**Kick-off memo: single-boom tunnel drilling jumbo**

Contractors driving small headings still drill their blast holes by hand or with machines too wide for the tunnel. They need a tracked, hydraulic, one-man drilling jumbo. We plan 60 a year.

**Drilling**
- Arched headings up to 5.0 m wide and 4.5 m high, with the holes parallel.
- Holes 2.4 m deep, with a standard R32 rod, 3,090 mm long, and a 45 mm bit. One spare rod (20 kg) rides at the tip.
- Holes at right angles to the tunnel too.
- 12 kN of push, at least 14 kW of percussion and 450 N m of rotation.
- Safe drilling of the face on a 10° cross slope.

**Getting there**
- At most 1.75 m wide and 10.5 m long when travelling, with the carrier no higher than 2.1 m.
- At most 10 t dry, and a mean ground pressure below 80 kPa.
- 2 km/h, and ramps of 1 in 4, without mains power.

**Supply**
- 380 V, at most 60 kW, up to 80 m from the outlet. Flushing water comes from the site's hose.

**Operator**
- A seat for 1,000 N under overhead protection that carries 15 kN spread over it.
- Every working place can stop all motors and the engine.

**Surroundings**
- Water, mud, rock dust, falling stones and rough handling. Site fitters service it underground with hand tools and a grease gun.

**Our means**
- We are a normal mining-machine builder: machining, fabrication, heat treatment, painting and assembly in house. Foundries, forges, moulders, extruders, rubber and plastics firms, and hydraulic and electrical suppliers are within reach.

Please bring a layout, the axis loads, and an honest list of what still needs testing.

---

## What the heading asks of the boom

The worst holes are at the springing of the arch, at its crown and in the floor corners. The feed must point straight ahead at all of them and take 12 kN back into the carrier. The worst weight case is everything run forward: about 1.74 t hangs from the lift pin, centred 3.6 m out. Weights here are estimates.

## Choices that set the layout

| Question | Taken | Rejected, and why |
|---|---|---|
| Track shoes | 300 mm wide | 200 mm wide: at 10 t, 98 kN / (2 × 2.205 × 0.2 m²) = 111 kPa |
| Boom | Telescopic, 900 mm stroke | Fixed at the closed length: reaches only 4.25 m high. Fixed at the open length: 10.4 m long on the road, and raising it to 55° uses 1.43 m of the feed's 1.5 m extension |
| Parallel holes | Root cylinders feed the head's cylinders | A parallel rod linkage would have to grow 900 mm with the boom |
| Drill feed | Cylinder with 2:1 ropes | A direct cylinder is over 5.4 m long when open; the beam is 4.4 m |

## Reaching the arch

The boom swings ±35° and lifts from −16° to +55°. The rod lies 777 mm off the roll axis, so rolling the feed adds reach.

- Sideways: (200 + 3,240 + 350) × sin 35° + 777 = 2.95 m each side.
- Upward: 1,475 + 3,240 × sin 55° + 34 + 50 + 777 = 4.99 m.
- Downward: the roll axis comes down to 1,475 − 3,240 × sin 16° + 58 + 50 = 690 mm. The rod's offset is 777 mm, so it reaches the floor holes.
- On the arch's shoulder, 3.77 m up, the rig reaches about 2.5 m; the arch needs 1.77 m.

Roll and a 97° pitch turn the feed across the tunnel.

## Force at each axis

Cylinders work at 200 bar unless stated. Each boom cylinder has a load-holding valve.

| Axis | Needs | Has |
|---|---|---|
| Lift, level boom | 1.74 t × 3.6 m = 61 kN m | 190 kN × 0.445 m = 85 kN m |
| Tilt, boom at 55° | 17 kN m of weight | 118 kN × 0.197 m = 23 kN m |
| Swing, holding | 13.7 kN × 2.95 m = 40 kN m | 189 kN at 350 bar × 0.218 m = 41 kN m |
| Head swing | 13.7 kN × 0.777 m = 11 kN m | 88 kN × 0.178 m = 16 kN m |
| Roll | about 4 kN m | 9.8 kN m |
| Pitch, level feed | about 6 kN m | 12 kN m |
| Telescope | 13.7 kN push + 11 kN weight, plus pad friction | 102 kN at 160 bar |
| Feed extension | 12 kN | 13.7 kN at 44 bar |
| Drill feed | 12 kN | 25.5 kN at 130 bar, halved by the ropes = 12.8 kN |
| Tracks, 10 t on 1 in 4 | 24 kN + 10 kN rolling | 2 × 7 kN m / 0.2375 m = 59 kN |

The roll unit is a bought helical actuator with its own bearings. Four dowels at each flange carry its torque. Main pivots have 60 mm pins in bronze bushes. The 50 mm lift-eye pin sees 190 kN / (2 × 1,963 mm²) = 48 MPa in shear.

## The telescope's short overlap

Fully out, the pads are 570 mm apart. About 1.37 t hangs 2.46 m beyond the front pads: 33 kN m / 0.57 m = 58 kN on the rear pads. The inner tube, 152 × 178 × 12.7 mm, sees about 90 MPa in bending. The outer tube's wall is worse off where the pads press, at an estimated 220 MPa. The 90 MPa is for weight alone: at full swing the push adds 13.7 kN × 1.79 m = 25 kN m sideways. Both tubes must be worked out for the two together, with fatigue, before release. Bronze pads and side plugs are shimmed for play, and each has a grease nipple.

## Feed and rock drill

The feed barrel moves 1,350 mm and the drill 2,700 mm. The beam is an extruded trough with a square bead at each corner. The upper beads guide the drill, and the lower ones slide in the cradle. Its low mass counts because it hangs at the boom's tip.

The 8 mm ropes run on sheaves of 120 mm pitch diameter, which is all that the trough holds.

The drill's piston is driven by 180 bar on the ring between 38 and 30 mm: 7.7 kN. Over 30 mm, less the valve's lead, this should give 215 J at 73 blows a second, or 15.7 kW. Rotation is separate: 390 N m × 36/26 = 540 N m. A damper piston and a roller thrust bearing take the recoil.

## Pieces for sixty machines a year

This number suits jigs and cut plate better than dedicated casting tools.

| Family | Material | Process, and what it asks |
|---|---|---|
| Frame, boom, head, arm, cradle | S355 | Laser-cut plate and sawn hollow section, welded. Pivot holes are bored in line afterwards |
| Pivot bosses | S355 | Turned from hollow bar, bored after welding |
| Pins | 42CrMo4 | Turned, induction-hardened, ground |
| Bushes | Phosphor bronze | Turned from cast tube |
| Hood, cabinets, tanks | S235 | Laser-cut, bent where needed, welded |
| Feed beam, clamps, slide blocks | Aluminium 6063-T6 | Extruded to a constant section, sawn, drilled |
| Liners; bead strips | PA6; stainless 304 | Sawn V profile; cut and bent sheet |
| Drill housings | 42CrMo4 | Milled from sawn bar |
| Piston, chuck, pinion | 16MnCr5 | Turned, case-hardened, ground; the gears are hobbed |
| Sprockets | 450 HB wear steel | Laser-cut |

Bought units include the cylinders, roll actuator, travel drives, chains, rollers, pumps, valves, engine and switchgear.

## Carrier, power and the man on it

A 45 kW motor drives the drilling pumps; a 4 kW water booster and a 3 kW compressor bring the total to 52 kW. A reel carries 100 m of cable. A 37 kW diesel drives the tramming pump, and can also move the boom without mains.

The operator sits behind hydraulic levers. The roof slides 600 mm on one post. With 15 kN spread over it, the load acts 635 mm from the post: 9.5 kN m / 0.34 m = 28 kN at each of the two pad levels. Stop buttons on the console, dash and switchboard, and beside the roof's lever, each have two contacts, one for the motors and one for the engine's fuel.

## Hoses that follow nine movements

Seventeen unions on the boom's side separate the root hoses from the boom hoses. The bundle runs through three rubber-lined clamps. These hang on links and swing toward whichever loop is drawn out. Five drill hoses and the oil-mist line then pass round a drum that travels with the feed barrel, at half the drill's speed. Every boom cylinder's hoses end at its valve.

## Building and servicing it

1. Weld, bore and paint the frame; fit the tracks and outriggers.
2. Mount power units, tanks, cabinets, hood, reel and canopy.
3. Pin on the swing post and the boom, which is built aside.
4. Add head, roll unit, arm and cradle.
5. Build the feed on a bench, tension its ropes, and clamp it to the cradle.
6. Lay hoses and cables; flush, bleed and test.

Keeper bolts and circlips hold the pins, and every pin has a grease nipple. The hood has one hinged door and two screwed ones. Wear liners come out after their end plates.

## Verdict against the brief

- **Heading 5.0 × 4.5 m:** met by geometry for the rod, 5.9 m wide and 4.99 m at the crown. The drill with its hoses stands about 0.21 m out beyond it, so the outline's holes need an outward angle, still to be worked out.
- **Parallel holes:** to be tested; the linked cylinders should hold the feed within 2°.
- **Hole 2.4 m; rotation 450 N m:** met, with 2.7 m and 540 N m.
- **Push 12 kN:** to be tested; the ropes get 12.8 kN, and the friction of slides, sheaves and seals comes off that. Only 0.8 kN is left for it, and the swing can't take a higher setting: its 41 kN m is 2 per cent over its need, less than valve settings may vary. A stronger swing cylinder must be worked out.
- **Spare rod:** open; its 20 kg counts as a load at the nose, but the model has no holder for it yet.
- **Percussion 14 kW:** to be tested; 15.7 kW calculated.
- **Holes across the tunnel:** partly met. The feed is 4.66 m long, so it fits across only the widest headings, and does not fit upright in a height of 4.5 m. Full push is not available either. The load-holding valves bear it only for face holes, where the swing holds 41 kN m / 2.95 m = 14 kN. At 65 bar the feed's extension would press with 20 kN, and at 160 bar the drill feed with 15.7 kN, so they are set to 44 and 130 bar, for 13.7 and 12.8 kN. Holes across still need a second, lower setting for both, worked out from what these valves hold. Narrower headings need a shorter feed with shorter rods: would you want one as an extra?
- **Width 1.75 m:** met, 1.56 m over the water inlet and the feet.
- **Length 10.5 m:** met, 9.48 m with the boom level.
- **Carrier height 2.1 m:** met, 1.86 m with the roof down.
- **10 t:** estimated at 8.5 t without oil, fuel and hoses; to be weighed.
- **80 kPa:** met, even at 10 t: 98 kN / (2 × 2.205 × 0.3 m²) = 74 kPa.
- **2 km/h and 1 in 4:** 2.5 km/h and enough pull by calculation; grip to be tested.
- **Supply and distance:** met, with 380 V and 100 m of cable. The motors give 52 kW; at about 90 per cent efficiency they draw 58 kW. The site's water hose has a union on the left side.
- **Seat 1,000 N; roof 15 kN:** to be load-tested. The post's wall may see 200 MPa beside the pads.
- **Stopping:** met at the seat, the switchboard and the roof's lever. The lever is worked from the ground, out of reach of the other three buttons, so a fourth stands beside it. At the feed, where bits and rods are changed by hand, the model has no button yet; one must be added.
- **Surroundings and service:** to be tested underground.
- **10° cross slope:** to be tested; the estimated limit is 14° with the boom swung and the feed parallel. With the head also swung outward and the feed rolled, it falls to about 5°. That misses the target: nothing bars this position, so it is for level ground only. Switches must bar every position that could tip the rig on a 10° slope, and a tilt test must prove it. This may cost some slanted holes near the walls. On that slope the boom's weight also pulls sideways, with 3 kN × 3.1 m = 9 kN m at full reach. The swing then holds only 32 kN m / 2.95 m = 11 kN of push, so the feed needs a lower setting there too.

Three more points stay open. Sheaves of only 15 rope diameters will shorten rope life. On a steep feed a broken rope lets the drill run down the beam. A bending test must set when both ropes are changed. As stones or grit can break one sooner, the manual tells the crew to lay the feed level before anyone works at it. That isn't enough: the carriage needs a catch for a broken rope, which isn't in the model yet. At about 140° of roll, the feed's hose shelf touches the middle hose clamp, which can swing away. The clamp must be moved clear or the roll stopped short.

The model that follows doesn't yet have the lower setting for holes across and for slopes, or the switches against tipping. We hold back its release until these and the other open points above are settled and tried, and the ropes have had their bending test; only the shorter feed waits for your answer.

design.py (build123d, millimetres) builds the pieces and their assembly, and ends with product, the parts list, where each made piece names the folder of its shop programs. Its other words: bodies: what moves as one, the first standing still; joins: how the copies of a body hold; joints: a tree, each at 0 in the pose drawn; loops: pins that close a linkage; couples: gears, screws, belts and cables; cables: drawn only; order: each copy with the way it comes from, and how far; show: about six seconds of the product at work; carries: the load of its use; yearly: how many are made in a year; spec: the ratings, loads, sizes and flows of such a product; drives: what moves each axis; tools: tool points with their payload. Part 1 of 9:

FILE: design.py
"""Single-boom crawler drilling jumbo. x runs to the tail, y to the rig's right, z up."""

import math
from collections import namedtuple

from build123d import *


Round = namedtuple("Round", "u v r")  # an outline runs round this centre; a negative radius is a hollow
Ram = namedtuple("Ram", "bore rod tube closed stroke front pin base_w eye_w neck ports bar hold", defaults=(200, 350))
Mount = namedtuple("Mount", "x y dx dy")  # a unit's middle, and half its bolt spacing
Case = namedtuple("Case", "length width height")
Gland = namedtuple("Gland", "thread reach flats collar height nut cable xs")
Clip = namedtuple("Clip", "floor groove t wide")
Way = namedtuple("Way", "x y d")
Hanger = namedtuple("Hanger", "length lean clamp_lean")

# ---- Stock and hardware
T1, T3, T5, T6, T8, T10, T13, T16, T19, T25 = 0.76, 3.04, 4.76, 6.35, 7.94, 9.53, 12.7, 15.88, 19.05, 25.4
BEND_R = {T1: 1, T3: 4, T5: 8, T8: 20}
PITCH = {6: 1, 8: 1.25, 10: 1.5, 12: 1.75, 16: 2, 20: 2.5, 24: 3}
CLEAR = {6: 6.6, 8: 9, 10: 11, 12: 13.5, 16: 17.5, 20: 22, 24: 25}
TAPPED = {8: 18, 10: 27, 12: 22, 16: 30, 20: 19}  # depths of blind threads
HEX_HEAD = {8: (13, 5.3), 10: (16, 6.4), 12: (18, 7.5), 16: (24, 10), 20: (30, 12.5)}  # ISO 4017: across flats, height
CAP_HEAD = {6: (10, 5), 8: (13, 6), 10: (16, 8), 12: (18, 10), 16: (24, 14)}  # ISO 4762: head, key
BUTTON_HEAD = {8: (14, 4.4, 5)}  # ISO 7380: head, height, key
NUT = {6: (10, 5.2, 1.8), 12: (18, 10.8, 3.6), 16: (24, 14.8, 4.8), 24: (36, 21.5, 7.2)}  # ISO 4032: across flats, height; the collar of ISO 7040
THIN_NUT, CLINCH, LUG_T = 12, 8.7, 1.5  # height of ISO 4035 M24x1.5; hole of an M6 self-clinching nut; a ring terminal
MAIN_PIN, LIFT_PIN, RAM_PIN, SMALL_PIN = 60, 50, 40, 30
PIN_PLAY, SPACER_PLAY, PIN_RIM, PIN_HEAD, PIN_OVER, KEEPER, KEEPER_OUT = 0.1, 0.2, 24, 8, 9, 10, 13  # all pin holes are bored in line after welding
CLIPS, CLIP_GAP = {60: Clip(57, 2.15, 2, 5.8), 50: Clip(47, 2.15, 2, 5.1), 40: Clip(37.5, 1.85, 1.75, 4.4), 30: Clip(28.6, 1.6, 1.5, 3.5)}, 2  # DIN 471
BUSH_PLAY = 0.15  # a pressed bush closes in by half of this
RELIEF_W, RELIEF_DEPTH, RELIEF_R, RELIEF_RAMP = 4, 0.9, 0.8, 2.5  # undercut at a ground shoulder
WELD_GAP, BOSS_D, BOSS_BORE = 0.4, 101.6, 70
BOSS_HOLE = BOSS_D + WELD_GAP
BUSH_L, BUSH_FLANGE_D, BUSH_FLANGE, BUSH_TIGHT = 50, 88, 4, 0.08
THRUST = 2 * BUSH_FLANGE + 0.6  # a fork is this much wider than its boss
FORK, EYE_W, SMALL_FORK = 63.5, 62.5, 42
FOOT_T = 12  # of bought units
EAR = 22  # round a mounting bolt

# ---- Frame
HALF_W, DECK_Z, BELLY_Z, NOSE_Z = 725, 680, 200, 610
NOSE_X, KING_X, SUPPORT_X, STEP_X, SEAM_X, BULKHEAD_X, TAIL_X = -1545, -1170, -1020, -832, 1285, 2430, 2800
UNDER_Z, DECK_X, DECK_Y, WEB_Y = DECK_Z - T13, SUPPORT_X + T25, HALF_W - T10, 390
BAY_Y, FLOOR_Z, REAR_Z, TAIL_Z, EDGE_H = WEB_Y - T25, BELLY_Z + T16, 290, 420, 82
CROSS_XS, CROSS_HOLES = (-260, 304, 650, 1270), ((-220, 520), (0, 520))
BEAM_XS, BEAM_Z, BEAM_SIZE, BELLY_HOLE_XS = (-650, 400), 285, 127, (100, 960)
WEB = [(NOSE_X + T19, BELLY_Z), (1300, BELLY_Z), (1450, REAR_Z), (BULKHEAD_X, REAR_Z), (BULKHEAD_X, UNDER_Z), (-1040, UNDER_Z), (-1100, NOSE_Z), (NOSE_X + T19, NOSE_Z)]
FRONT_PLATE = [(-480, BELLY_Z), (480, BELLY_Z), (480, NOSE_Z), (320, NOSE_Z), (320, 510, 25), (-320, 510, 25), (-320, NOSE_Z), (-480, NOSE_Z)]
FENDER = [(NOSE_X + T19, BELLY_Z), (-1350, BELLY_Z), (-1350, 490, 240), (-900, 560), (-900, NOSE_Z), (NOSE_X + T19, NOSE_Z)]
SKIRT = [(SEAM_X, UNDER_Z), (SEAM_X, 590), (1410, 470, 200), (1450, REAR_Z), (2170, REAR_Z, 100), (TAIL_X, TAIL_Z), (TAIL_X, UNDER_Z)]
SKIRT_HOLES, WATER_INLET, TOW_HOLE = ((1695, 545), (2720, 570)), (2120, 400), (-1435, 535)
WING_X, WING_Y = -1340, -440  # the deck's left front corner carries the valve cabinet
FRONT_DECK = [(DECK_X, WING_Y, 20), (WING_X, WING_Y), (WING_X, -DECK_Y), (SEAM_X, -DECK_Y), (SEAM_X, DECK_Y), (DECK_X, DECK_Y)]
# Where hoses and cables pass the deck
BEACON_WAY, CONSOLE_WAY, TRAM_WAY, BATTERY_WAY, DASH_WAY, MAST_WAY = Way(-900, 0, 40), Way(-590, 20, 130), Way(-110, 170, 130), Way(233, -60, 40), Way(380, 220, 60), Way(540, 0, 60)
CANOPY_WAY, LEAK_WAY = Way(385, -215, 40), Way(-208, 85, 60)
PUMP_WAY, WATER_WAY, ENGINE_WAY, COOLER_WAY, BOOSTER_WAY = Way(1100, 70, 130), Way(1230, -230, 40), Way(1820, 0, 130), Way(1910, -230, 130), Way(2350, -540, 130)
DECK_WAYS = (BEACON_WAY, CONSOLE_WAY, TRAM_WAY, BATTERY_WAY, DASH_WAY, MAST_WAY, CANOPY_WAY, LEAK_WAY, PUMP_WAY, WATER_WAY, ENGINE_WAY, COOLER_WAY, BOOSTER_WAY)
WEB_WAY, EXHAUST_WAY, EARTH_BOLT, OIL_DRAIN, FUEL_DRAIN = (2140, 545), Way(1880, 620, 80), (670, -340), (100, 310), (2560, -190)
GROMMETS, GROMMET_WALL, GROMMET_LIP = {"Small grommet": 40, "Medium grommet": 60, "Large grommet": 130}, 3, 11  # bores
STEP_L, STEP_SCREWS = 372, ((-770, -690), (-500, -690))
SUPPORT_TOP, GUSSET_Y, SUPPORT_RIB_X = 1575, 80, -720
SUPPORT = [(-BAY_Y, FLOOR_Z), (BAY_Y, FLOOR_Z), (BAY_Y, 720), (200, 900), (200, SUPPORT_TOP), (-200, SUPPORT_TOP), (-200, 900), (-BAY_Y, 720)]
GUSSET = [(DECK_X, DECK_Z), (-780, DECK_Z), (-780, 760), (-900, SUPPORT_TOP), (DECK_X, SUPPORT_TOP)]
KING_BOSS_L, KING_ZS, BEACON_X = 120, (420, 1480), -950
KING_FLOAT = 4  # the lower fork carries the weight; the upper one is this much wider
REST_Y, REST_Z, REST_XS, REST_SIZE, REST_POST_X = 650, 1035, (-1990, -800), (127, 165.1), -890

# ---- Tracks
TRACK_Y, SHOE_W, LINK_PITCH, LINKS, TEETH = 575, 300, 140, 42, 21
CHAIN_R = LINK_PITCH / 2 / math.sin(2 * math.pi / TEETH)  # the chain takes every second tooth
RAIL, SEAT, SHOE_T, GROUSER, LINK_IN, LINK_OUT, CHAIN_BUSH = 26, 30, 6, 16, 22, 43, 36
AXLE_Z, SPROCKET_X = CHAIN_R + SEAT + SHOE_T + GROUSER, 1085
TRACK_SPAN = (LINKS - TEETH / 2) * LINK_PITCH / 2
IDLER_X, IDLER_R = SPROCKET_X - TRACK_SPAN, CHAIN_R * math.cos(2 * math.pi / TEETH) - RAIL - 0.1
CHANNEL_XS, CHANNEL_Z, CHANNEL_H, CHANNEL_Y, CHANNEL_GAP = (-1253, 808), 270, 240, 125, 45
CHANNEL_TOP, CHANNEL_BOTTOM = CHANNEL_Z + CHANNEL_H / 2, CHANNEL_Z - CHANNEL_H / 2
ROLLER_R, ROLLER_Y, ROLLER_XS, TOP_ROLLER_X = 45, 82, [-760 + 255 * i for i in range(6)], -60
ROLLER_Z, TOP_ROLLER_Z = AXLE_Z - CHAIN_R + RAIL + ROLLER_R, AXLE_Z + CHAIN_R - RAIL - ROLLER_R
ROLLER_GUARD = [(-1180, CHANNEL_BOTTOM), (-1180, 60, 10), (-1120, 45), (520, 45), (580, 90), (580, CHANNEL_BOTTOM)]
MUD_SLOT, MUD_SLOT_Z, MUD_SLOT_XS = (140, 26), ROLLER_Z - 3, [x - (ROLLER_XS[1] - ROLLER_XS[0]) / 2 for x in ROLLER_XS]
GUARD_SEAMS, GUARD_SEAM = (-1060, MUD_SLOT_XS[1], MUD_SLOT_XS[4]), 13
LASHING_LUG, LASHING_HOLE, TRACK_LUG_X = [(-80, 0), (36, 0), Round(0, 26, 28)], 25, 765
ABUTMENT_X, YOKE_SCREW_X, HATCH_X, HATCH_SCREW = -330, -380, -210, 85
DIAPHRAGM_XS, SPRING_ROOM, YOKE_ROOM = [x + s * (BEAM_SIZE - T10) / 2 for x in BEAM_XS for s in (-1, 1)], 150, 84  # in line with the track beams' walls
DRIVE_Y, DRIVE_PILOT, DRIVE_FLANGE, DRIVE_PCD, HUB_D, HUB_L = TRACK_Y - CHANNEL_Y, 200, 330, 290, 250, 250
CASE_BOLTS, SPROCKET_BOLTS, CASE_FLANGE_T, SPROCKET_SEAT = 8, 12, 20, CHANNEL_Y - T25 / 2
DRIVE_RIB_X, DRIVE_RIB_ZS = 112, (BELLY_Z + 10, 420)

# ---- Outriggers, each about its column
COLUMN_X, COLUMN_Y, COLUMN, SPLAY = -1630, 400, 101.6, 18
LEG_PIVOT, LEG_ANCHOR, LEG_ROD, FOOT_PIVOT = (-130, 320), (-130, 500), (-700, 200), (-720, 85)
LEG_CHEEK = [(30, 240), (30, 570), Round(*LEG_ANCHOR, 50), Round(*LEG_PIVOT, 52)]
LEG_SIDE = [Round(*LEG_PIVOT, 50), (-600, 185, 40), Round(*LEG_ROD, 48), Round(*FOOT_PIVOT, 48)]
LEG_TUBE, LEG_BOSS_D, FOOT_SIZE = (70, 540, 76.2), 63.5, (230, 180)
BACK_PLATE = [(-128, BELLY_Z + T25), (70, BELLY_Z + T25), (70, NOSE_Z - T25), (-80, NOSE_Z - T25), (-80, 500, 15), (-128, 500, 15)]
BRACKET_BOLTS, SHELF_LUG = [(-100, 330 + 45 * i) for i in range(4)], (-25, 40)
LEG_BOSS_L, LEG_BUSH_D, LEG_BUSH_L = COLUMN - 1, 48, 40

# ---- Swing post, about the king pins
LIFT_PIVOT, LIFT_ANCHOR, SWING_LEVER, SWING_ANCHOR, SWING_Z = (-200, 1475), (-270, 1035), (0, 260), (830, 250), 578
SPINE_X, POST_BACK_X, POST_BACK_ZS = -92, 20, (540, 1360)
POST_SIDE = [(20, 370), (20, 468), (SPINE_X, 468, 12), (SPINE_X, 525, 12), (20, 525), (20, 1375), (SPINE_X, 1375, 12), (SPINE_X, 1432, 12), (20, 1432), (20, 1530),
             (-115, 1530), Round(*LIFT_PIVOT, 85), (-255, 1330, 200), (-262, 1110, 30), Round(*LIFT_ANCHOR, 58), (-190, 700, 200), (-190, 370)]

# ---- Boom, about its lift pin
BOOM_LIFT, BOOM_Z, OUTER, INNER = 17.5, -20, (203.2, 228.6, T13), (152.4, 177.8, T13)
OUTER_XS, INNER_XS, COLLAR = (-1900, -280), (-2120, -280), 20
TELE_ANCHOR, TELE_ROD, LIFT_ROD, LIFT_FORK = (-225, -10), (-2175, -10), (-1485, -235), 81
TILT_PIVOT, TILT_ANCHOR, OUTER_BOTTOM = (-2340, 60), (-1470, 245), BOOM_Z - OUTER[1] / 2
ROOT_CHEEK = [Round(0, 0, 88), (-150, 112, 120), (-330, 72, 120), (-600, 66, 40), (-600, -106, 40), (-300, -112, 200)]
LIFT_LUG = [(-1790, OUTER_BOTTOM), Round(*LIFT_ROD, 56), (-1310, OUTER_BOTTOM)]
NOSE_CHEEK = [Round(*TILT_PIVOT, 88), (-2320, -115, 50), (-1925, -130, 15), (-1925, 130, 20), (-1520, 165, 60), Round(*TILT_ANCHOR, 70), (-1950, 385, 200), (-2170, 445, 200), (-2300, 420, 80), (-2335, 330, 80)]
CHEEK_HOLES, BRIDGE = ((-2165, 365), (-1590, 268)), (-1700, -1560, 168)
DOUBLER, PLUGS = (-1865, -1325, -112, 72), ((-1742, 30), (-1808, -65), (-1385, 30), (-1451, -65))
PLUG_THREAD, PLUG_PITCH, PLUG_TIP, PLUG_HEAD, PLUG_HEAD_T, PLUG_SHIM = 36, 2, 33, 60, 6, 1  # pads and plugs are shimmed to their play
PAD, PAD_SHIM, PAD_FLOOR, PAD_SCREW, FRONT_PAD_X, REAR_PAD_X = (150, 95.25, 11.112), 1.21, 3.5, 40, -1825, -355  # fully out, the pads are 570 apart
PLUG_RECESS, GREASE_WAY, GREASE_POCKET = 6, 9, (40, 3)  # each pad and plug has its nipple; the rear pads are greased with the boom drawn in
UNION_X, UNION_YS, UNION_ZS = -690, {0: -175, 1: -240, -1: -115}, [50 - 57 * i for i in range(7)]
UNION_SPOTS = [(column, row) for column in UNION_YS for row in range(len(UNION_ZS)) if column >= 0 or row > 3]  # the three inner ones, under the boom
UNION_PLATE = [(-OUTER[0] / 2, 70), (-130, 85), (-275, 85, 15), (-275, -328, 15), (-88, -328, 15), (-88, -150), (-OUTER[0] / 2, -136)]
UNION_THREAD, UNION_HOLE, UNION_STUD, UNION_REACH = 24, 24.5, 24, 95
AIR_WAY = ((UNION_YS[0] + UNION_YS[1]) / 2, sum(UNION_ZS[-2:]) / 2)
HANGER_SIZES = {"Boom hanger": Hanger(170, 18, -35), "Nose hanger": Hanger(300, 7, 10), "Arm hanger": Hanger(70, 5, 22)}
OUTER_STUD, NOSE_STUD, STUD_D, STUD_L, STUD_JOURNAL, HANGER_EYES = (-1610, -90), (-2280, -85), 38, 85, (28, 11), (28, 18)
BUNDLE_D, CLAMP_RUBBER, CLAMP_STRAP, CLAMP_EAR = 108, 6.5, (40, 6), 92  # pipe clamp DIN 3567, 121 mm

# ---- Head, roll unit and arm, about the tilt pin
HEAD_PITCH, ROLL_Z, FACE_X, TILT_ROD = 6, 50, -200, (10, 335)
YAW_PIVOT, YAW_ROD, YAW_ANCHOR, YAW_BOSS_L = (-350, 0), (-370, -220), (520, -235), 160
HEAD_H = YAW_BOSS_L + THRUST + 2 * T25
HEAD_LEVER = [Round(0, 0, 80), (FACE_X + T25, -55), (FACE_X + T25, 155), (-85, 215, 80), Round(*TILT_ROD, 50)]
FACE_YS, FACE_WINDOW = (-330, 95), (-300, -130, -15, 122)
GUARD_END, GUARD_LIP, GUARD_WINDOW = 600, -170, (-140, 470, 45)
GUARD_PAD = 110
FLANGE_X, FLANGE_D, FLANGE_PCD, ROLL_BOLTS = -450, 240, 205, 8
KNUCKLE = [(FLANGE_X, 105), (FLANGE_X, -105), Round(*YAW_ROD, 48), Round(*YAW_PIVOT, 75)]
ROLL_D, ROLL_SPINDLE, ROLL_FLANGE_T, ARM_X, ARM_PCD = 175, 110, 30, -1040, 140
ROLL_BARREL = (203, -965, -600)  # diameter and ends, under the cover
ROLL_CORE, ROLL_DOWELS, ROLL_DOWEL_D, ROLL_DOWEL_L = 80, 4, 16, 40  # the shaft inside the piston; dowels centre both flanges and carry the torque
ROLL_COVER_XS, ROLL_COVER_Y, ROLL_COVER_SCREWS = (-955, -545), -140, ((-815, -38), (-815, 38))
PITCH_PIVOT, PITCH_ROD, ARM_IN, ARM_FRONT = (-1285, 380), (-1125, 225), 90, -1150
ARM_SIDE = [(ARM_X - T25, ROLL_Z), (ARM_X - T25, 190), Round(*PITCH_ROD, 58), Round(*PITCH_PIVOT, 66), (-1165, 130, 80), (ARM_FRONT, ROLL_Z)]
ARM_WEB = (-1222, 218, 50, 150)  # middle, slope, length
HOLDER_ROOT, HOLDER_OUT, HOLDER_R, HOLDER_SLOPE, HOLDER_L, HOLDER_D, SWIVEL_AT = (-1110, 90), 110, 65, 44, 412, 31.75, 320

# ---- Cradle and feed, about the pitch pin
FEED_PITCH, CRADLE_IN, SEAT_Z, PITCH_ANCHOR = 4.2, 114.3, 180, (800, -35)
CRADLE_TOP, CRADLE_XS, CRADLE_FLOOR = SEAT_Z - T19 - T10, (-430, 1030), (220, 890, 20)
EXTEND_ROD, EXTEND_ANCHOR = (940, 105), (-1110, 105)
CRADLE_SIDE = [(CRADLE_XS[0], CRADLE_TOP), (-420, 15, 10), (-100, 15, 30), Round(0, 0, 75), (110, 15, 30), (930, 15, 50), (CRADLE_XS[1], CRADLE_TOP)]
CRADLE_DOUBLER = [(-105, 140, 15), (-105, 30, 60), Round(0, 0, 75), (125, 40, 60), (125, 140, 15)]
CLAMP_XS, CLAMP_L, CLAMP_Y, CLAMP_BOLT_Y, CLAMP_BOLTS, SEAT_RIB_XS = (-315, 845), 410, 162, 147, (-150, 0, 150), (-390, -240, 770)
FEED_XS, FEED_BOTTOM, FEED_TOP, FEED_FLOOR, TROUGH_Y, FEED_WALL = (-1530, 2870), 195, 330, 16, 66, 10
BEAD, BEAD_Y, BEAD_ZS, STRIP_LIP = 15, 84, (211, 314), 6
STRIP_OUT, STRIP_L = BEAD + (T1 + 0.05) * math.sqrt(2), (FEED_XS[1] - FEED_XS[0]) / 4  # four lengths to a bead
LINER_IN, LINER_OUT, BLOCK_Y, BLOCK_UP, BLOCK_DOWN = STRIP_OUT + 0.25, 23.5, 90, 31, 24
BLOCK_L, SLIDE_Y, BLOCK_BOLT_Y, BLOCK_BOLTS = 190, 140, 125, (-55, 55)
KEEPER_VEE, KEEPER_SCREW = 19.5, (40, 4)  # an end plate holds each liner in its block
SLIDE_Z = BEAD_ZS[1] + BLOCK_UP
CARRIAGE_XS, CARRIAGE_BLOCKS, ROPE_LUG_X, ROPE_LUG_L = (1400, 2335), (1505, 2105), 2150, 60
GUIDE_XS, GUIDE_BLOCK, GUIDE_POST_X, GUIDE_PLATE_X = (-172, 50), -66, -30, -150
DRUM_XS, DRUM_BLOCK, DRUM_X, DRUM_R, DRUM_ZS, DRUM_AXLE = (2470, 2800), 2585, 2735, 125, [414 + 35 * i for i in range(5)], 50
MIST_LINE, MIST_GROOVE, MIST_GROOVE_Z, DRUM_ENDS = 10, (6, 7), 582, (392, 597)  # the sixth groove, for the oil mist's line
FEED_STROKE, FEED_RAM_Z, FEED_RAM_D, FEED_RAM_XS, TONGUE_Z, TONGUE_BOLTS = 1350, 258, 60, (1180, 2760), 246, (1080, 1135)
FEED_ROD_D, FEED_STUD, FEED_PORTS, TONGUE_T = 32, 53, (2822, 2848), 28
SHEAVE_XS, SHEAVE_D, SHEAVE_R, SHEAVE_T, ROPE_Y, ROPE_D, TAKE_UP = (650, 2620), 128, 60, 20, 50, 8, 30  # 15 rope diameters, all that the trough holds
SHEAVE_BORE, SHEAVE_RACE, SHEAVE_SEAT, SHEAVE_RING, SHEAVE_SPIGOT = 35, 42, 55, 21, 5  # sealed needle bearing NA4907
ROPE_GROOVE, HOSE_GROOVE, THICK = (4.3, 5.5), (14.5, 15.5), 26  # radius and half the mouth; the drill's hose, ISO 18752 compact spiral DN16, which bends to R100
SHEAVE_ZS = (TONGUE_Z + T25, FEED_RAM_Z + 40)
SHEAVE_WASHER = 68  # a bronze washer is clamped to each end of the bearing's race, and keeps the sheave on it
ROPE_ZS = [z + T3 + SHEAVE_RING / 2 for z in SHEAVE_ZS]
DRILL_X, DRILL_H = 1600, 177.8
ROD_Z, ROD_XS, BIT_D, GUIDE_BUSH = SLIDE_Z + T13 + DRILL_H / 2, (-1620, 1470), 45, (40, MAIN_PIN, 76, 8)
GUIDE_CLIP_AT = T19 + 0.3  # from the flange
NOSE_Y, NOSE_TOP, NOSE_FRONT, PAD_Z, PAD_D, PAD_T, PAD_SCREWS = 100, 505, -1620, 420, 190, 55, ((-55, 400), (55, 400))
NOSE_RIB = [(-1505, NOSE_TOP), (NOSE_FRONT, NOSE_TOP), (NOSE_FRONT, 305, 30), (-1555, 160, 8), (-1525, 160, 8), (-1525, 370, 30), (-1505, 400, 30)]
GUIDE_PLATE = [(-80, SLIDE_Z + T13), (80, SLIDE_Z + T13), Round(0, ROD_Z, 52)]
EXTEND_BOLTS = [(EXTEND_ANCHOR[0] + dx, y) for dx in (-78, 78) for y in (-40, 40)]
SHELF_XS, SHELF_Y, SHELF_Z, SHELF_BOLTS, SHELF_BOLT_Z = (430, 1200), -260, 250, (470, 815, 1160), 274
FEED_UNION_X, SHELF_WEB_Y, FERRULE, FEED_VALVE = 650, -204, 34, Mount(1010, -205, 165, 25)
FEED_UNION_YS = [SHELF_WEB_Y + s * (FERRULE + T13) / 2 for s in (1, -1)]
HOSE_PLATE, HOSE_PLATE_X, HOSE_PLATE_SCREWS = (130, 64), 725, ((-50, 23), (50, -23))
LANE_Y, LANE_Z, LANE_PITCH, LANE_HOSE = -120, SHELF_Z + 24, 18, 16  # the extension's two hoses, between the slide blocks and the clamps
LANE_CLIP, LANE_CLIP_SEAT, LANE_CLIP_XS, LANE_SCREW_Z = (30, 70, 12), 40, [-805 + 570 * i for i in range(3)], LANE_Z - 20
TAIL_GUARD = (115, 205, 350)  # length, bottom, top

# ---- Rock drill, from its nose along its axis
FLUSH_D, FLUSH_L, COVER_L, GEARBOX_L, DAMPER_L, BLOCK_LENGTH, BACK_L = 88, 110, 50, 120, 65, 300, 80
COVER_AT = FLUSH_L
GEARBOX_AT, DAMPER_AT = COVER_AT + COVER_L, COVER_AT + COVER_L + GEARBOX_L
CYLINDER_AT = DAMPER_AT + DAMPER_L
BACK_AT = CYLINDER_AT + BLOCK_LENGTH
MODULE, CHUCK_TEETH, PINION_TEETH, GEAR_W, GEAR_POCKET, BACKLASH, ROOT_FILLET = 4, 36, 26, 40, 49, 0.3, 1.8
GEAR_XS, PINION_W, KEY_W, KEY_DEPTH = [GEARBOX_AT + (GEAR_POCKET + s * GEAR_W) / 2 for s in (-1, 1)], GEAR_POCKET - 1, 8, 3.3
PINION_Y, GEARBOX_W, DRILL_W, DRILL_BOTTOM, DRILL_FLAT = MODULE * (CHUCK_TEETH + PINION_TEETH) / 2, 292.1, 139.7, -50.8, 49
SIDE_BOLTS, SIDE_BOLT_L = [(y, z) for y in (-70, 70) for z in (-70, 70)], 635
COVER_DOWELS, CYLINDER_DOWELS, DOWEL_HOLE = ((95, 72), (175, -68)), ((-52, -32), (52, -32)), 17
SEAL_T, SEAL_W, FLUSH_SEALS, GUIDE_SEAL, FLUSH_FLANGE, WATER_ROOM, WATER_AT = 3.5, 6, (18, 64, 85), 8, 18, (30, 58), 44
FLUSH_BORE, FLUSH_PCD, FLUSH_SCREWS, WATER_FACE, SHANK_BUSH, STOP_XS, STOP_D = 39, 115, 8, (30, 41), (46, -18, 4), (98, 113.5), BOSS_BORE - 0.04
ROOM_D, WEEP_ROOM, WEEP_D = 46, (75, 80), 5  # water that passes the second seal runs out here, before the third
MIST_ROOM, MIST_WAY, MIST_POCKET = (60, 7, 12), (8, 30.5), (16, 26, 4)  # the mist goes round the seals to the shank's bush: the groove; the way and its radius; the pocket, its radius and depth
MOTOR_BOLT_Z, MOTOR_PILOT, MOTOR_SHAFT, MOTOR_SHAFT_L, MOTOR_FLANGE, MOTOR_L = 53.2, 82.55, 25, 55, 14, 165  # SAE A two-bolt flange
MOTOR_AT, MOTOR_POCKET, PINION_POCKET, MOTOR_TORQUE = GEARBOX_AT + GEAR_POCKET + 16, 136, 124, 390
MIST_AT, MIST_Z, MIST_D, VENT_D = (264, 0), 50, 6, 2.5
SPLINE_D, SLEEVE_NECK, SLEEVE_LIP, SLEEVE_BORE, MIST_HOLE, STOP_HOLES = 45, 14, 6, 41, 4, 12  # the hexagon's corners are turned off, and the mist blows along them
SHANK_D, SHANK_HEX, SHANK_XS, SPLINE_XS, CHUCK_XS, SLEEVE_D = 38, 41, (-130, 305), (124, 190), (116, 255), 50  # R38 shank adapter
SHANK_FLOAT, THRUST_AT, THRUST_HOLE, THRUST_XS, THRUST_ROLLER_COUNT, THRUST_BEARING = SPLINE_XS[0] - STOP_XS[1], 256, 60.2, (261, 274), 18, (40, 60, 3.5)  # roller thrust bearing 81108: bore, outside, washer
# Percussion pressure holds the damper forward with 14 kN, more than the feed's thrust. The rod's recoil drives it back against the accumulators.
DAMPER_DS, DAMPER_STEP, DAMPER_END, DAMPER_STROKE, DAMPER_PLAY, DAMPER_RINGS, RING_GROOVE = (66, 58), 305, 330, 6, 0.08, (292, 322), (4, 2.5)
GUIDE_WALL, GUIDE_WALL_BORE, GUIDE_TIGHT = 8, 40, 0.02  # the damper housing's rear wall bears the 24 kN of the oil on the front guide
PISTON_BORE, PISTON_TAIL, PISTON_XS, LAND_XS, PISTON_STROKE, GUIDE_D, GUIDE_L = 42, 30, (305, 655), (431, 538), 52, 56, 55
STEM_PLAY, LAND_PLAY = 0.05, 0.1  # the bronze guides carry the piston, and its lands clear the bore
WAIST_XS, WAIST_D, WAIST_RAMP, TAIL_FLOOR = (447, 495), 38, 7, PISTON_XS[1] + PISTON_STROKE + 3
LEAK_AT, LEAK_W, LEAK_DEPTH = 25, 6, 2  # a drained groove in each guide keeps the pressure from its seal
# The inlet keeps the piston's front ring under pressure. 15 mm into the back stroke the land opens it to the pilot, and the valve puts pressure on the larger
# rear ring; 5 mm before the blow the waist joins the pilot to the drain, and the valve turns back. 2.9 kg over 30 mm, with 0.7 ms for the valve: 215 J, 73 Hz, 16 kW at 70 l/min.
# If the valve is late, the land shuts the rear port at 42 mm, and the oil that it traps stops the piston.
GALLERY_Y, GALLERY_D, PORT_D, RING_SEAT = 46, 20, 18, (28, 2.3)  # pressure on the left, return on the right
INLET_AT, PILOT_AT, DRAIN_AT, VALVE_AT, REAR_PORT_AT, PILOT_D, DRAIN_D = 426, 449, 489, 516, 570, 6, 10
VALVE_BOLT_X, VALVE_FOOT, VALVE_H, ACCUMULATOR_X = 64, 22, 60, 56
DRILL_FEET, DRILL_FOOT_Y = (240, 680), 42

# ---- Cylinders: bore, rod, tube, closed length, stroke, barrel length, pin, eye widths, neck, where the valve sits, working and holding pressure
SWING_RAM = Ram(100, 56, 116, 675, 312, 615, RAM_PIN, EYE_W, EYE_W, 80, 180)
LIFT_RAM = Ram(110, 70, 130, 1300, 515, 1180, LIFT_PIN, BOSS_D - 1, LIFT_FORK - 1, 120, 90)
TELE_RAM = Ram(90, 63, 105, TELE_ANCHOR[0] - TELE_ROD[0], 900, 1850, LIFT_PIN, OUTER[0] - 1, INNER[0] - 2 * T16 - 1, 55, 0, 160, 210)  # thrusts with 102 kN, pulls with 52, yields at 134, buckles at 357
TILT_RAM = Ram(100, 50, 116, 775, 370, 660, RAM_PIN, INNER[0] - 1, EYE_W, 45, 180)
YAW_RAM = Ram(90, 50, 105, 755, 265, 690, RAM_PIN, HEAD_H - 2 * (T8 + T19) - 1, EYE_W, 45, 180)
PITCH_RAM = Ram(80, 45, 95, 640, 340, 570, RAM_PIN, EYE_W, 2 * ARM_IN - 1, 70, 90)
EXTEND_RAM = Ram(63, 50, 76, EXTEND_ROD[0] - EXTEND_ANCHOR[0], 1500, 1950, RAM_PIN, EYE_W, 2 * CRADLE_IN - 1, 55, 90, 44, 85)  # thrusts with 13.7 kN, less than the swing holds on level ground; yields at 26, buckles at 77
LEG_RAM = Ram(80, 45, 95, 515, 158, 400, RAM_PIN, COLUMN - 1, EYE_W, 45, 180)
CANOPY_RAM = Ram(50, 36, 60, 950, 600, 880, SMALL_PIN, SMALL_FORK - 1, SMALL_FORK - 1, 50, None)  # fed through its hollow rod, which stands still
ROD_VALVE = (-64, -20, 70)  # along that rod, and how far it stands out
PERCUSSION_BAR, FEED_BAR, FEED_THRUST = 180, 130, 12000

# ---- Canopy
POST_X, POST_TOP, POST_OUT, POST_WALL, POST_IN, MAST_Z = 540, 1730, 152.4, T13, 114.3, 1310
# The post's foot bears more than the 50 kN m of the mast: it is bolted through the deck to a pad between two cross plates
POST_BASE, POST_BOLTS, POST_FOOT_Z = (310, 632, -178, 128), [(x, y) for x in (340, 440, 607) for y in (-100, 100)], DECK_Z + T25
POST_GUSSET, POST_GUSSET_GAP, POST_PAD_Y = (320, 260), 76, 150
MAST_PAD, MAST_PAD_T, MAST_PAD_ZS, MAST_PAD_SCREW = (70, 80), 6, (1350, 1690), 22  # ground to their play
ROOF_Z, ROOF_XS, ROOF_Y, FASCIA, ROOF_LAMP, ROOF_LAMP_SCREW = 2455, (-1080, 890), 450, 75, (-540, 2412), 130
ROOF_UNDER, FRONT_FASCIA_X, RIB_XS = ROOF_Z - T5, -920, (-300, 440, 640)
SPINE = [(FRONT_FASCIA_X + T5, ROOF_UNDER), (FRONT_FASCIA_X + T5, 2400), (440, 2340), (640, 2340), (ROOF_XS[1] - T5, 2400), (ROOF_XS[1] - T5, ROOF_UNDER)]
CANOPY_RAM_Y, CANOPY_RAM_ZS, LAMP_X, LAMP_YS = -130, (780, 2330), -1005, (-300, -100, 100, 300)
LAMP_CABLE_Z = 2415
BOTTLE, BOTTLE_D, BOTTLE_Z, STRAP_Z = (378, 100), 150, 1220, 1420
BAND, SADDLE_ANGLES = (25, 0.8), (-85, -15)

# ---- Operator's place
CABINET_YS, CABINET_Z, CABINET_DOOR_X = (-HALF_W, -465), 913, -1150
CABINET_SHELL = [(-1435, 1420), (-1255, 1512), (-1035, 1512), (-795, 1412), (-795, CABINET_Z)]
CABINET_WALL = [(-1400, CABINET_Z), (-1428, 945), (-1428, 1419), (-1254, 1508.5), (-1036, 1508.5), (-798.2, 1409.5, 6), (-798.2, CABINET_Z)]
CABINET_DOOR = [(CABINET_DOOR_X, 925, 10), (CABINET_DOOR_X, 1495, 10), (-1040, 1495, 30), (-810, 1400, 30), (-810, 925, 10)]
CABINET_SCREWS, HANDLE, GAUGE_GLASS, CABINET_KNOB = ((-1135, 960), (-1085, 960), (-1135, 1460), (-825, 960), (-825, 1370)), (-870, 1100, 90), (-935, 1305, 50), (-940, 1225)
PEDESTAL = [(-1360, 618), (STEP_X, 618), (STEP_X, CABINET_Z - T13), (-1165, CABINET_Z - T13), (-1190, 770, 30)]
LAMP_GUARD, LAMP_GUARD_W, TEST_POINTS = (-1315, 795), 230, [(-690, 790 + 45 * i) for i in range(3)]
MANIFOLD = Mount(-1000, -595, 120, 70)
CONSOLE, CONSOLE_CASE = Mount(-590, -110, 100, 335), Case(300, 620, 470)
SEAT_BOX, SEAT_CASE = Mount(70, -220, 150, 225), Case(400, 400, 300)
SEAT_HATCH, BATTERY_VENT, BATTERY_VENT_ZS, ISOLATOR_Z = (320, 260), (140, 14, 90), (30, 275), 245
BATTERY_INLET, BATTERY_INLET_AT = (50, 16), (-145, 145)
OIL_TANK, OIL_CASE = Mount(-100, 480, 655, 150), Case(1260, 420, 460)
FUEL_TANK, FUEL_CASE = Mount(2460, -190, 205, 120), Case(360, 330, 480)
BANK, SEAT_BOLTS, BANK_YS, TRAM_BANK, FILTER = (70, 125), (190, 130), (-155, 155), (TRAM_WAY.x - OIL_TANK.x, TRAM_WAY.y - OIL_TANK.y), Mount(-200, 110, 75, 75)
BANK_X, CONSOLE_STOP_X = -15, 112
BANK_SECTIONS, BANK_PORT, BANK_WINDOW, BANK_SHELF = [35 * (i - 3.5) for i in range(8)], 22, (96, 280), (185, 100)  # six sections between two end plates, each with two ports underneath
LEAK_PORTS = [(LEAK_WAY.x - OIL_TANK.x, 105 + 58 * i) for i in range(3)]  # the cases of the travel motors and of the piston pump drain here
CANOPY_VALVE, CANOPY_RETURN = Mount(-890, REST_Y, 60, 0), (-590, 170)  # worked from the ground: it is outside the roof, and out of reach of the seat
CANOPY_STOP_X, CANOPY_STOP_Z = -1040, 1060  # the stop button beside it, and the height at which its cable leaves the rest beam
LUBRICATOR, LUBRICATOR_CASE = Mount(MANIFOLD.x, 1175, 82, 120), Case(144, 330, 55)  # on the manifold's side, behind the sight glass
FILTER_BOWL, FILTER_HEAD, RETURN_Z, RETURN_HOSE = 130, 160, 50, 50  # the banks and the manifold return through the filter
TANK_HATCH, TANK_HATCH_D, TANK_HATCH_PCD, BAFFLE = (-460, 0), 200, 250, (-40, 320, 40)  # the baffle's place, height and cut corners
SUCTION_PORT, SUCTION_BORE, SUCTION_BOLTS, SUCTION_PAD = (200, 104), 63, (25.4, 44.45), 120  # SAE 2 1/2 flange, under the oil's level: 229 l/min at 1.2 m/s
SUCTION_FLANGE, SUCTION_OUT, SUCTION_TAIL, SUCTION_HOSE, PUMP_INLET, TRAM_INLET = 11, 101, 190, 80, (350, -290, 170), (400, 300)
FUEL_PORT, FILLER, NECK, NECK_THREAD, NECK_TOP = (-100, 100), (100, 0), (44.45, 5.2), (36, 2, 20), 1690  # the filler stands out of the hood's roof
BATTERIES = [Mount(SEAT_BOX.x, SEAT_BOX.y + dy, 152, 0) for dy in (-90, 90)]
BATTERY_POST = (-100, 0)
DASH, DASH_YS = [(230, 0), (230, 250), (370, 440), (590, 440)], (-70, 195)
DASH_GAUGES, DASH_STOP, DASH_KEYS, DASH_HOLE = 45, -55, 170, (480, 90)
GAUGE_SCREW, STOP_SCREW, LAMP_SCREW, GEAR_SCREW = 105, 45, 130, 65
RAIL_XS, RAIL_Y, RAIL_TOP, RAIL_D, RAIL_R, RAIL_BOLT = (-286, 5), -688, 1325, 31.75, 65, 45

# ---- Hood and what it covers
HOOD_XS, HOOD_Z, HOOD_LEFT, HOOD_RIGHT, HOOD_BAY_X, HOOD_BAY_Y, HEADER_Y = (640, 2700), 1684, -400, 690, (300, 1267), -250, -660
HOOD_UNDER, ROOF_LIP, ROOF_EAVE, HOOD_ROOF_XS, HOOD_ROOF_YS, TAIL_SLOPE = HOOD_Z - T3, 59, 12, (177, 1400, 2400, 2810), (-685, 700), 12
DOOR_XS, DOOR = (33, 1267), [(-HALF_W, 690), (-HALF_W, 1430), (HEADER_Y - T3, 1570), (HEADER_Y - T3, 1615)]
HEADER_L, HEADER_SEAM = 577, 3
DOOR_SLOT, DOOR_HOLE, LATCH, KEEPER_TOP, LATCH_THROW = (1005, 1372, 290, 40), (1117, 1280), (685, 755, 40), 715, 14
HINGE_D, HINGE_L, HINGE_PIN, HINGE_XS, HINGE_OUT, HINGE_Z, FLAP = 16, 100, 9, (240, 1210), 11, DOOR[-1][1] + 2, (43, 4)
# Two gas springs hold the open door with 134 N m against its weight's 112
STAY_CLOSED, STAY_STROKE, STAY_TUBE, STAY_PIN, STAY_EYE, STAY_TAB, STAY_OUT, DOOR_OPEN = 450, 350, (22, 18, 400), 10, (20, 12), (44, 4), 18, 110
STAY_FOOT, STAY_HEAD = (-690, 945), (T3 - HALF_W + STAY_TAB[0] / 2, 1400)
SIDE_DOOR, SIDE_DOOR_XS, SIDE_DOOR_Z = (920, 800), (1160, 2150), 1150
HOOD_TABS = [(HOOD_XS[0] - 30, 245), (HOOD_XS[0] - 30, 640), (1500, HOOD_LEFT - T3 - 30), (2300, HOOD_LEFT - T3 - 30), (HOOD_XS[1] + T3 + 30, -300), (HOOD_XS[1] + T3 + 30, 600)]
EYES, MOTOR_GRILLE = ((1110, -150), (1575, -150)), (340, 30, range(750, 1066, 45))
SWITCH_BOX, SWITCH_CASE, ENTRY_Z = Mount(790, -535, 455, 90), Case(860, 250, 800), 440
SWITCHGEAR = {"Main breaker": [(300, 648)], "Soft starter": [(30, 600)], "Motor starter": [(-250, 600), (-110, 600)], "Control transformer": [(-250, 200)], "Battery charger": [(30, 200)],
              "Protection relay": [(150, 600), (280, 200)], "Earth bar": [(-117, 200)]}
GEAR_Y, GEAR_PLATE, KNOB_D, DOOR_EARTH = SWITCH_CASE.width / 2 - T3 - T8, (410, 115, 730), 30, (-300, 330)
GLANDS = {"Large gland": Gland(40, 15, 53, 11, 46, 50, 32, (300, 30)), "Small gland": Gland(25, 10, 30, 7.2, 30, 32, 14, (-250, -180, -110, 110, 170))}
SWITCH_FRAME, SWITCH_FRAME_W, GASKET_T, GASKET_SET, DRIP_EDGE, KNOB_SEAL, KNOB_LIP = SWITCH_CASE.length / 2 - 8, 42, 3, 2.5, 22, KNOB_D - 1, 4.5
SWITCH_FRONT = -SWITCH_CASE.width / 2 - T6 - GASKET_SET - T3
MOTOR, MOTOR_FOOT, ENGINE = Mount(1050, 440, 155.5, 178), 26, Mount(2270, 330, 220, 240)  # IEC 225M feet
COMPRESSOR, COOLER, BOOSTER = Mount(960, -160, 220, 110), Mount(1530, -230, 170, 105), Mount(2590, -560, 85, 85)
REEL, REEL_Y, REEL_W, REEL_R, REEL_DISC, REEL_DRUM, SPOKES, SPOKE = (2005, 1250), -440, 243, 508, 640, 620, 12, 25.4
REEL_PCD, REEL_DRIVE_PCD, REEL_CAP, REEL_CAP_PCD, STAND_Y, CABLE_D = 130, 300, 215, 196, -385, 32
REEL_SLOT, REEL_SLOT_ZS, CLEAT_R, CLEAT_BOLT = (160, 40), (6, 46), 200, 36  # the cable's inner end enters the drum, and is clamped there
FAIRLEAD_X, FAIRLEAD_Y, FAIRLEAD_TOP, FAIRLEAD_ZS, FAIRLEAD_OUT = 2690, -695, 1455, (1095, 1425), 85


# ---- Sketching aids

CUT = Mode.SUBTRACT


def side(t):
    """The sketch plane (x, z) of a plate that is centred on y = 0."""
    return Plane.XZ.offset(-t / 2)


def across(t):
    """The sketch plane (y, z) of a plate that is centred on x = 0."""
    return Plane.YZ.offset(-t / 2)


def outline(corners, mode=Mode.ADD):
    """A closed outline through corners (u, v), filleted corners (u, v, radius) and Round centres."""
    centres = [Vector(c[0], c[1]) for c in corners]
    ahead = centres[1:] + centres[:1]
    hand = math.copysign(1, sum(a.cross(b).Z for a, b in zip(centres, ahead)))
    radii = [hand * c.r if isinstance(c, Round) else 0 for c in corners]
    ways = [(b - a).normalized().rotate(Axis.Z, -math.degrees(math.asin((s - r) / (b - a).length))) for a, b, r, s in zip(centres, ahead, radii, radii[1:] + radii[:1])]
    ends, edges = [], []
    for corner, centre, r, before, after in zip(corners, centres, radii, ways[-1:] + ways, ways):
        if r:
            start, end = (centre + Vector(way.Y, -way.X) * r for way in (before, after))
        else:
            setback = corner[2] * math.tan(math.radians(before.get_angle(after)) / 2) if len(corner) > 2 else 0
            start, end = centre - before * setback, centre + after * setback
        if (end - start).length > 1e-6:
            edges.append(Edge.make_tangent_arc(start, before, end))
        ends.append((start, end))
    edges += [Edge.make_line(a[1], b[0]) for a, b in zip(ends, ends[1:] + ends[:1])]
    add(Face(Wire(edges)), mode=mode)


def folded(points, t):
    """The section of a bent sheet: points run along one face, and the metal lies to their left."""
    line = [Vector(*p) for p in points]
    normals = [Vector(a.Y - b.Y, b.X - a.X).normalized() for a, b in zip(line, line[1:])]
    near, far = [points[0]], [tuple(line[0] + normals[0] * t)[:2]]
    for p, a, b in zip(line[1:], normals, normals[1:]):
        left = a.cross(b).Z > 0
        near.append((p.X, p.Y, BEND_R[t] + t * left))
        far.append((*tuple(p + (a + b) * (t / (1 + a.dot(b))))[:2], BEND_R[t] + t * (not left)))
    outline([*near, points[-1], tuple(line[-1] + normals[-1] * t)[:2], *reversed(far)])


def rect(u0, u1, v0, v1, r=0, mode=Mode.ADD):
    outline([(u0, v0, r), (u1, v0, r), (u1, v1, r), (u0, v1, r)], mode)


def holes(d, *spots):
    with Locations(*spots):
        Circle(d / 2, mode=CUT)


def slots(length, width, *spots, rotation=0):
    with Locations(*spots):
        SlotOverall(length, width, rotation=rotation, mode=CUT)


def ring(pcd, count, start=0.5):
    """Spots on a bolt circle; start is a share of their spacing."""
    return [(pcd / 2 * math.cos(a), pcd / 2 * math.sin(a)) for a in (2 * math.pi * (i + start) / count for i in range(count))]


def four(dx, dy, x=0, y=0):
    return sorted({(x + i * dx, y + j * dy) for i in (-1, 1) for j in (-1, 1)})


def feet(mount):
    return four(mount.dx, mount.dy, mount.x, mount.y)


def pin_hole(d, at, *keepers):
    """A pin's hole, and the thread for the bolt through its flange, so many degrees round. A second thread holds a wide plate while it is bored."""
    holes(d, at)
    holes(KEEPER, *(Vector(*at) + Vector(d / 2 + KEEPER_OUT, 0).rotate(Axis.Z, angle) for angle in keepers))


def box_section(w, h, wall, at=(0, 0)):
    with Locations(at):
        RectangleRounded(w, h, 2 * wall)
        RectangleRounded(w - 2 * wall, h - 2 * wall, wall, mode=CUT)


def block(x0, x1, y0, y1, z0, z1, mode=Mode.ADD):
    with Locations(((x0 + x1) / 2, (y0 + y1) / 2, (z0 + z1) / 2)):
        Box(abs(x1 - x0), abs(y1 - y0), abs(z1 - z0), mode=mode)


def rounds(axis, d, a, b, *spots, mode=Mode.ADD):
    """Cylinders along "x", "y" or "z" from a to b, at spots on the other two axes."""
    middle = (a + b) / 2
    places = [{"x": ((middle, u, v), (0, 90, 0)), "y": ((u, middle, v), (90, 0, 0)), "z": ((u, v, middle), (0, 0, 0))}[axis] for u, v in spots or [(0, 0)]]
    with Locations(*(Location(*place) for place in places)):
        Cylinder(d / 2, abs(b - a), mode=mode)


def bores(axis, d, a, b, *spots):
    rounds(axis, d, a, b, *spots, mode=CUT)


def stepped(*steps, bore=0, edge=1):
    """Half the section (radius, z) of a shaft of steps (diameter, from, to), with its outer ends chamfered."""
    points = [p for d, a, b in steps for p in ((d / 2, a), (d / 2, b))]
    (r0, z0), (r1, z1) = points[0], points[-1]
    outline([(bore / 2, z0), (r0 - edge, z0), (r0, z0 + edge), *points[1:-1], (r1, z1 - edge), (r1 - edge, z1), (bore / 2, z1)])


def reliefs(*spots):
    """Undercuts (diameter, the shoulder's z, the way along the shaft) in a half section, for the grinding wheel to run out."""
    for d, z, way in spots:
        floor = d / 2 - RELIEF_DEPTH
        outline([(d / 2, z), (d / 2, z + way * RELIEF_W), (floor, z + way * (RELIEF_W - RELIEF_RAMP)), (floor, z, RELIEF_R)], CUT)


def gear_teeth(teeth):
    """An involute spur gear of 20 degrees, with a tooth on +x."""
    pitch = MODULE * teeth / 2
    base, tip, root = pitch * math.cos(math.radians(20)), pitch + MODULE, pitch - 1.25 * MODULE
    involute = lambda r: math.tan(math.acos(base / r)) - math.acos(base / r)
    half = lambda r: (math.pi * MODULE / 2 - BACKLASH) / (2 * pitch) + involute(pitch) - involute(max(r, base))
    spot = lambda r, a: Vector(r * math.cos(a), r * math.sin(a))
    radii, edges = [max(base, root) + (tip - max(base, root)) * (k / 6) ** 1.5 for k in range(7)], []
    for a in (2 * math.pi * i / teeth for i in range(teeth)):
        for s in (-1, 1):
            edges.append(Edge.make_spline([spot(r, a + s * half(r)) for r in radii]))
            if base > root:
                edges.append(Edge.make_line(spot(root, a + s * half(root)), spot(base, a + s * half(base))))
        edges.append(Edge.make_three_point_arc(spot(tip, a - half(tip)), spot(tip, a), spot(tip, a + half(tip))))
        edges.append(Edge.make_three_point_arc(spot(root, a + half(root)), spot(root, a + math.pi / teeth), spot(root, a + 2 * math.pi / teeth - half(root))))
    gear = Face(Wire(edges))
    add(gear.fillet_2d(ROOT_FILLET, [v for v in gear.vertices() if Vector(v).length < root + 0.01]) if base > root + ROOT_FILLET else gear)


# ---- Pins, bushes and fasteners


def shank_of(d):
    return d - (BUSH_PLAY if d == MAIN_PIN else PIN_PLAY)


def grease_depth(grip):
    return min(grip / 2, 85)


def make_pin(d, grip):
    """Hangs from its flange at z = 0, with a grease way to its middle and a circlip's groove at its end."""
    with BuildPart() as pin:
        with BuildSketch(Plane.XZ):
            stepped((shank_of(d), -grip - PIN_OVER, 0), (d + 2 * PIN_RIM, 0, PIN_HEAD))
            reliefs((shank_of(d), 0, -1))
            rect(CLIPS[d].floor / 2, d, -grip - CLIP_GAP - CLIPS[d].groove, -grip - CLIP_GAP, mode=CUT)
        revolve(axis=Axis.Z)
        bores("z", CLEAR[KEEPER], 0, PIN_HEAD, (d / 2 + KEEPER_OUT, 0))
        bores("z", 10, PIN_HEAD - 12, PIN_HEAD)
        bores("z", 9, -grease_depth(grip) - 6, 0)
        bores("y", 5, 0, d / 2, (0, -grease_depth(grip)))
    return pin.part


def make_clip(d):
    """Hangs in the middle of a groove that begins at z = 0."""
    floor, groove, t, wide = CLIPS[d]
    with BuildPart() as clip:
        with BuildSketch(Plane.XY.offset(-(groove + t) / 2)):
            Circle(floor / 2 + wide)
            holes(floor, (0, 0))
            rect(0, floor, -3.15, 3.15, mode=CUT)
        extrude(amount=t)
    return clip.part

def make_boss(length):
    with BuildPart() as boss:
        with BuildSketch(Plane.XZ):
            stepped((BOSS_D, -length / 2, length / 2), bore=BOSS_BORE)
        revolve(axis=Axis.Z)
        chamfer([e for e in boss.edges().filter_by(GeomType.CIRCLE) if abs(2 * e.radius - BOSS_BORE) < 0.01], 1)
    return boss.part


def make_pivot_bush():
    with BuildPart() as bush:
        with BuildSketch(Plane.XZ):
            stepped((BOSS_BORE + BUSH_TIGHT, BUSH_FLANGE - BUSH_L, 0), (BUSH_FLANGE_D, 0, BUSH_FLANGE), bore=MAIN_PIN, edge=0.8)
        revolve(axis=Axis.Z)
    return bush.part


def make_hex_bolt(d, length):
    flats, high = HEX_HEAD[d]
    with BuildPart() as bolt:
        with BuildSketch():
            RegularPolygon(flats / 2, 6, major_radius=False)
        extrude(amount=high)
        with BuildSketch(Plane.XZ):
            outline([(0, -length), (d / 2 - 0.6, -length), (d / 2, 0.6 - length), (d / 2, 0), (0, 0)])
        revolve(axis=Axis.Z)
    return bolt.part


def make_cap_screw(d, length):
    head, key = CAP_HEAD[d]
    with BuildPart() as screw:
        with BuildSketch(Plane.XZ):
            stepped((d, -length, 0), (head, 0, d), edge=0.6)
        revolve(axis=Axis.Z)
        with BuildSketch(Plane.XY.offset(d)):
            RegularPolygon(key / 2, 6, major_radius=False)
        extrude(amount=-0.55 * d, mode=CUT)
    return screw.part


def make_button_screw(d, length):
    head, high, key = BUTTON_HEAD[d]
    with BuildPart() as screw:
        with BuildSketch(Plane.XZ):
            outline([(0, -length), (d / 2 - 0.6, -length), (d / 2, 0.6 - length), (d / 2, 0), (head / 2, 0), (head / 2, high, 0.85 * high), (0, high)])
        revolve(axis=Axis.Z)
        with BuildSketch(Plane.XY.offset(high)):
            RegularPolygon(key / 2, 6, major_radius=False)
        extrude(amount=-0.6 * high, mode=CUT)
    return screw.part


def hex_ring(flats, bore, low, high):
    with BuildSketch(Plane.XY.offset(low)) as hexagon:
        RegularPolygon(flats / 2, 6, major_radius=False)
        holes(bore, (0, 0))
    extrude(hexagon.sketch, amount=high - low)


def make_nut(d, flats=None, high=None):
    with BuildPart() as nut:
        hex_ring(flats or NUT[d][0], d, 0, high or NUT[d][1])
    return nut.part


def make_lock_nut(d):
    flats, high, collar = NUT[d]
    with BuildPart() as nut:
        hex_ring(flats, d, 0, high)
        with BuildSketch(Plane.XZ):
            outline([(d / 2, high), (0.47 * flats, high), (0.47 * flats, high + collar / 2), (0.4 * flats, high + collar), (d / 2, high + collar)])
        revolve(axis=Axis.Z)
    return nut.part


def make_clinch_nut():
    with BuildPart() as nut:
        rounds("z", CLINCH, -0.9, 0)
        rounds("z", 11, 0, 4)
        bores("z", 6, -0.9, 4)
    return nut.part


def make_washer(bore, d, t):
    with BuildPart() as washer:
        rounds("z", d, 0, t)
        bores("z", bore, 0, t)
    return washer.part


def make_screw_plug():
    with BuildPart() as plug:  # DIN 908 M20x1.5
        with BuildSketch(Plane.XZ):
            stepped((20, -14, 0), (25, 0, 4), edge=0.6)
        revolve(axis=Axis.Z)
        with BuildSketch(Plane.XY.offset(4)):
            RegularPolygon(5, 6, major_radius=False)
        extrude(amount=-7.5, mode=CUT)
    return plug.part


def make_grease_nipple():
    with BuildPart() as nipple:
        with BuildSketch(Plane.XZ):
            stepped((10, -5.5, 0), (5, 0, 6), (6.5, 6, 10.5), edge=0.6)
        revolve(axis=Axis.Z)
        with BuildSketch():
            RegularPolygon(5.5, 6, major_radius=False)
        extrude(amount=3)
    return nipple.part


def make_hose_union():
    """A bulkhead union with a crimped 24 degree cone hose end on each side."""
    with BuildPart() as union:
        with BuildSketch(Plane.XZ):
            stepped((22, -UNION_REACH, -UNION_STUD), (UNION_THREAD, -UNION_STUD, 0), (26, 0, 40), (FERRULE, 40, UNION_REACH), bore=12)
        revolve(axis=Axis.Z)
        for low, high in ((0, 10), (16, 36)):
            hex_ring(32, 12, low, high)
    return union.part


# ---- Cylinders: the base pin lies along y at the barrel's origin, the rod pin at the rod's


def ram_eye(pin, width, neck):
    rounds("y", 1.75 * pin, -width / 2, width / 2)
    block(0, neck, -min(width, 60) * 0.4, min(width, 60) * 0.4, -0.55 * pin, 0.55 * pin)
    bores("y", pin, -width / 2, width / 2)


def ram_room(ram):
    """Where the oil room begins, and the piston's length."""
    return ram.neck + 0.3 * ram.bore, 0.55 * ram.bore


def make_barrel(ram):
    start, piston = ram_room(ram)
    with BuildPart() as barrel:
        rounds("x", ram.tube, ram.neck, ram.front)
        chamfer(barrel.edges().filter_by(GeomType.CIRCLE), 3)
        ram_eye(ram.pin, ram.base_w, ram.neck + 2)
        if ram.ports is not None:
            with Locations(Rot(ram.ports, 0, 0)):  # the load-holding valve, and its pipe to the gland end
                with Locations((start + 90, 0, ram.tube / 2 + 10)):
                    Box(90, 44, 40)
                with Locations(Location(((start + 90 + ram.front - 50) / 2, 0, ram.tube / 2 + 10), (0, 90, 0))):
                    Cylinder(6, ram.front - 50 - start - 90)
                with Locations((ram.front - 50, 0, ram.tube / 2 + 6)):
                    Cylinder(13, 28)
        bores("x", ram.bore, start, start + piston + ram.stroke)
        bores("x", ram.rod + 0.1, start, ram.front)
    return barrel.part
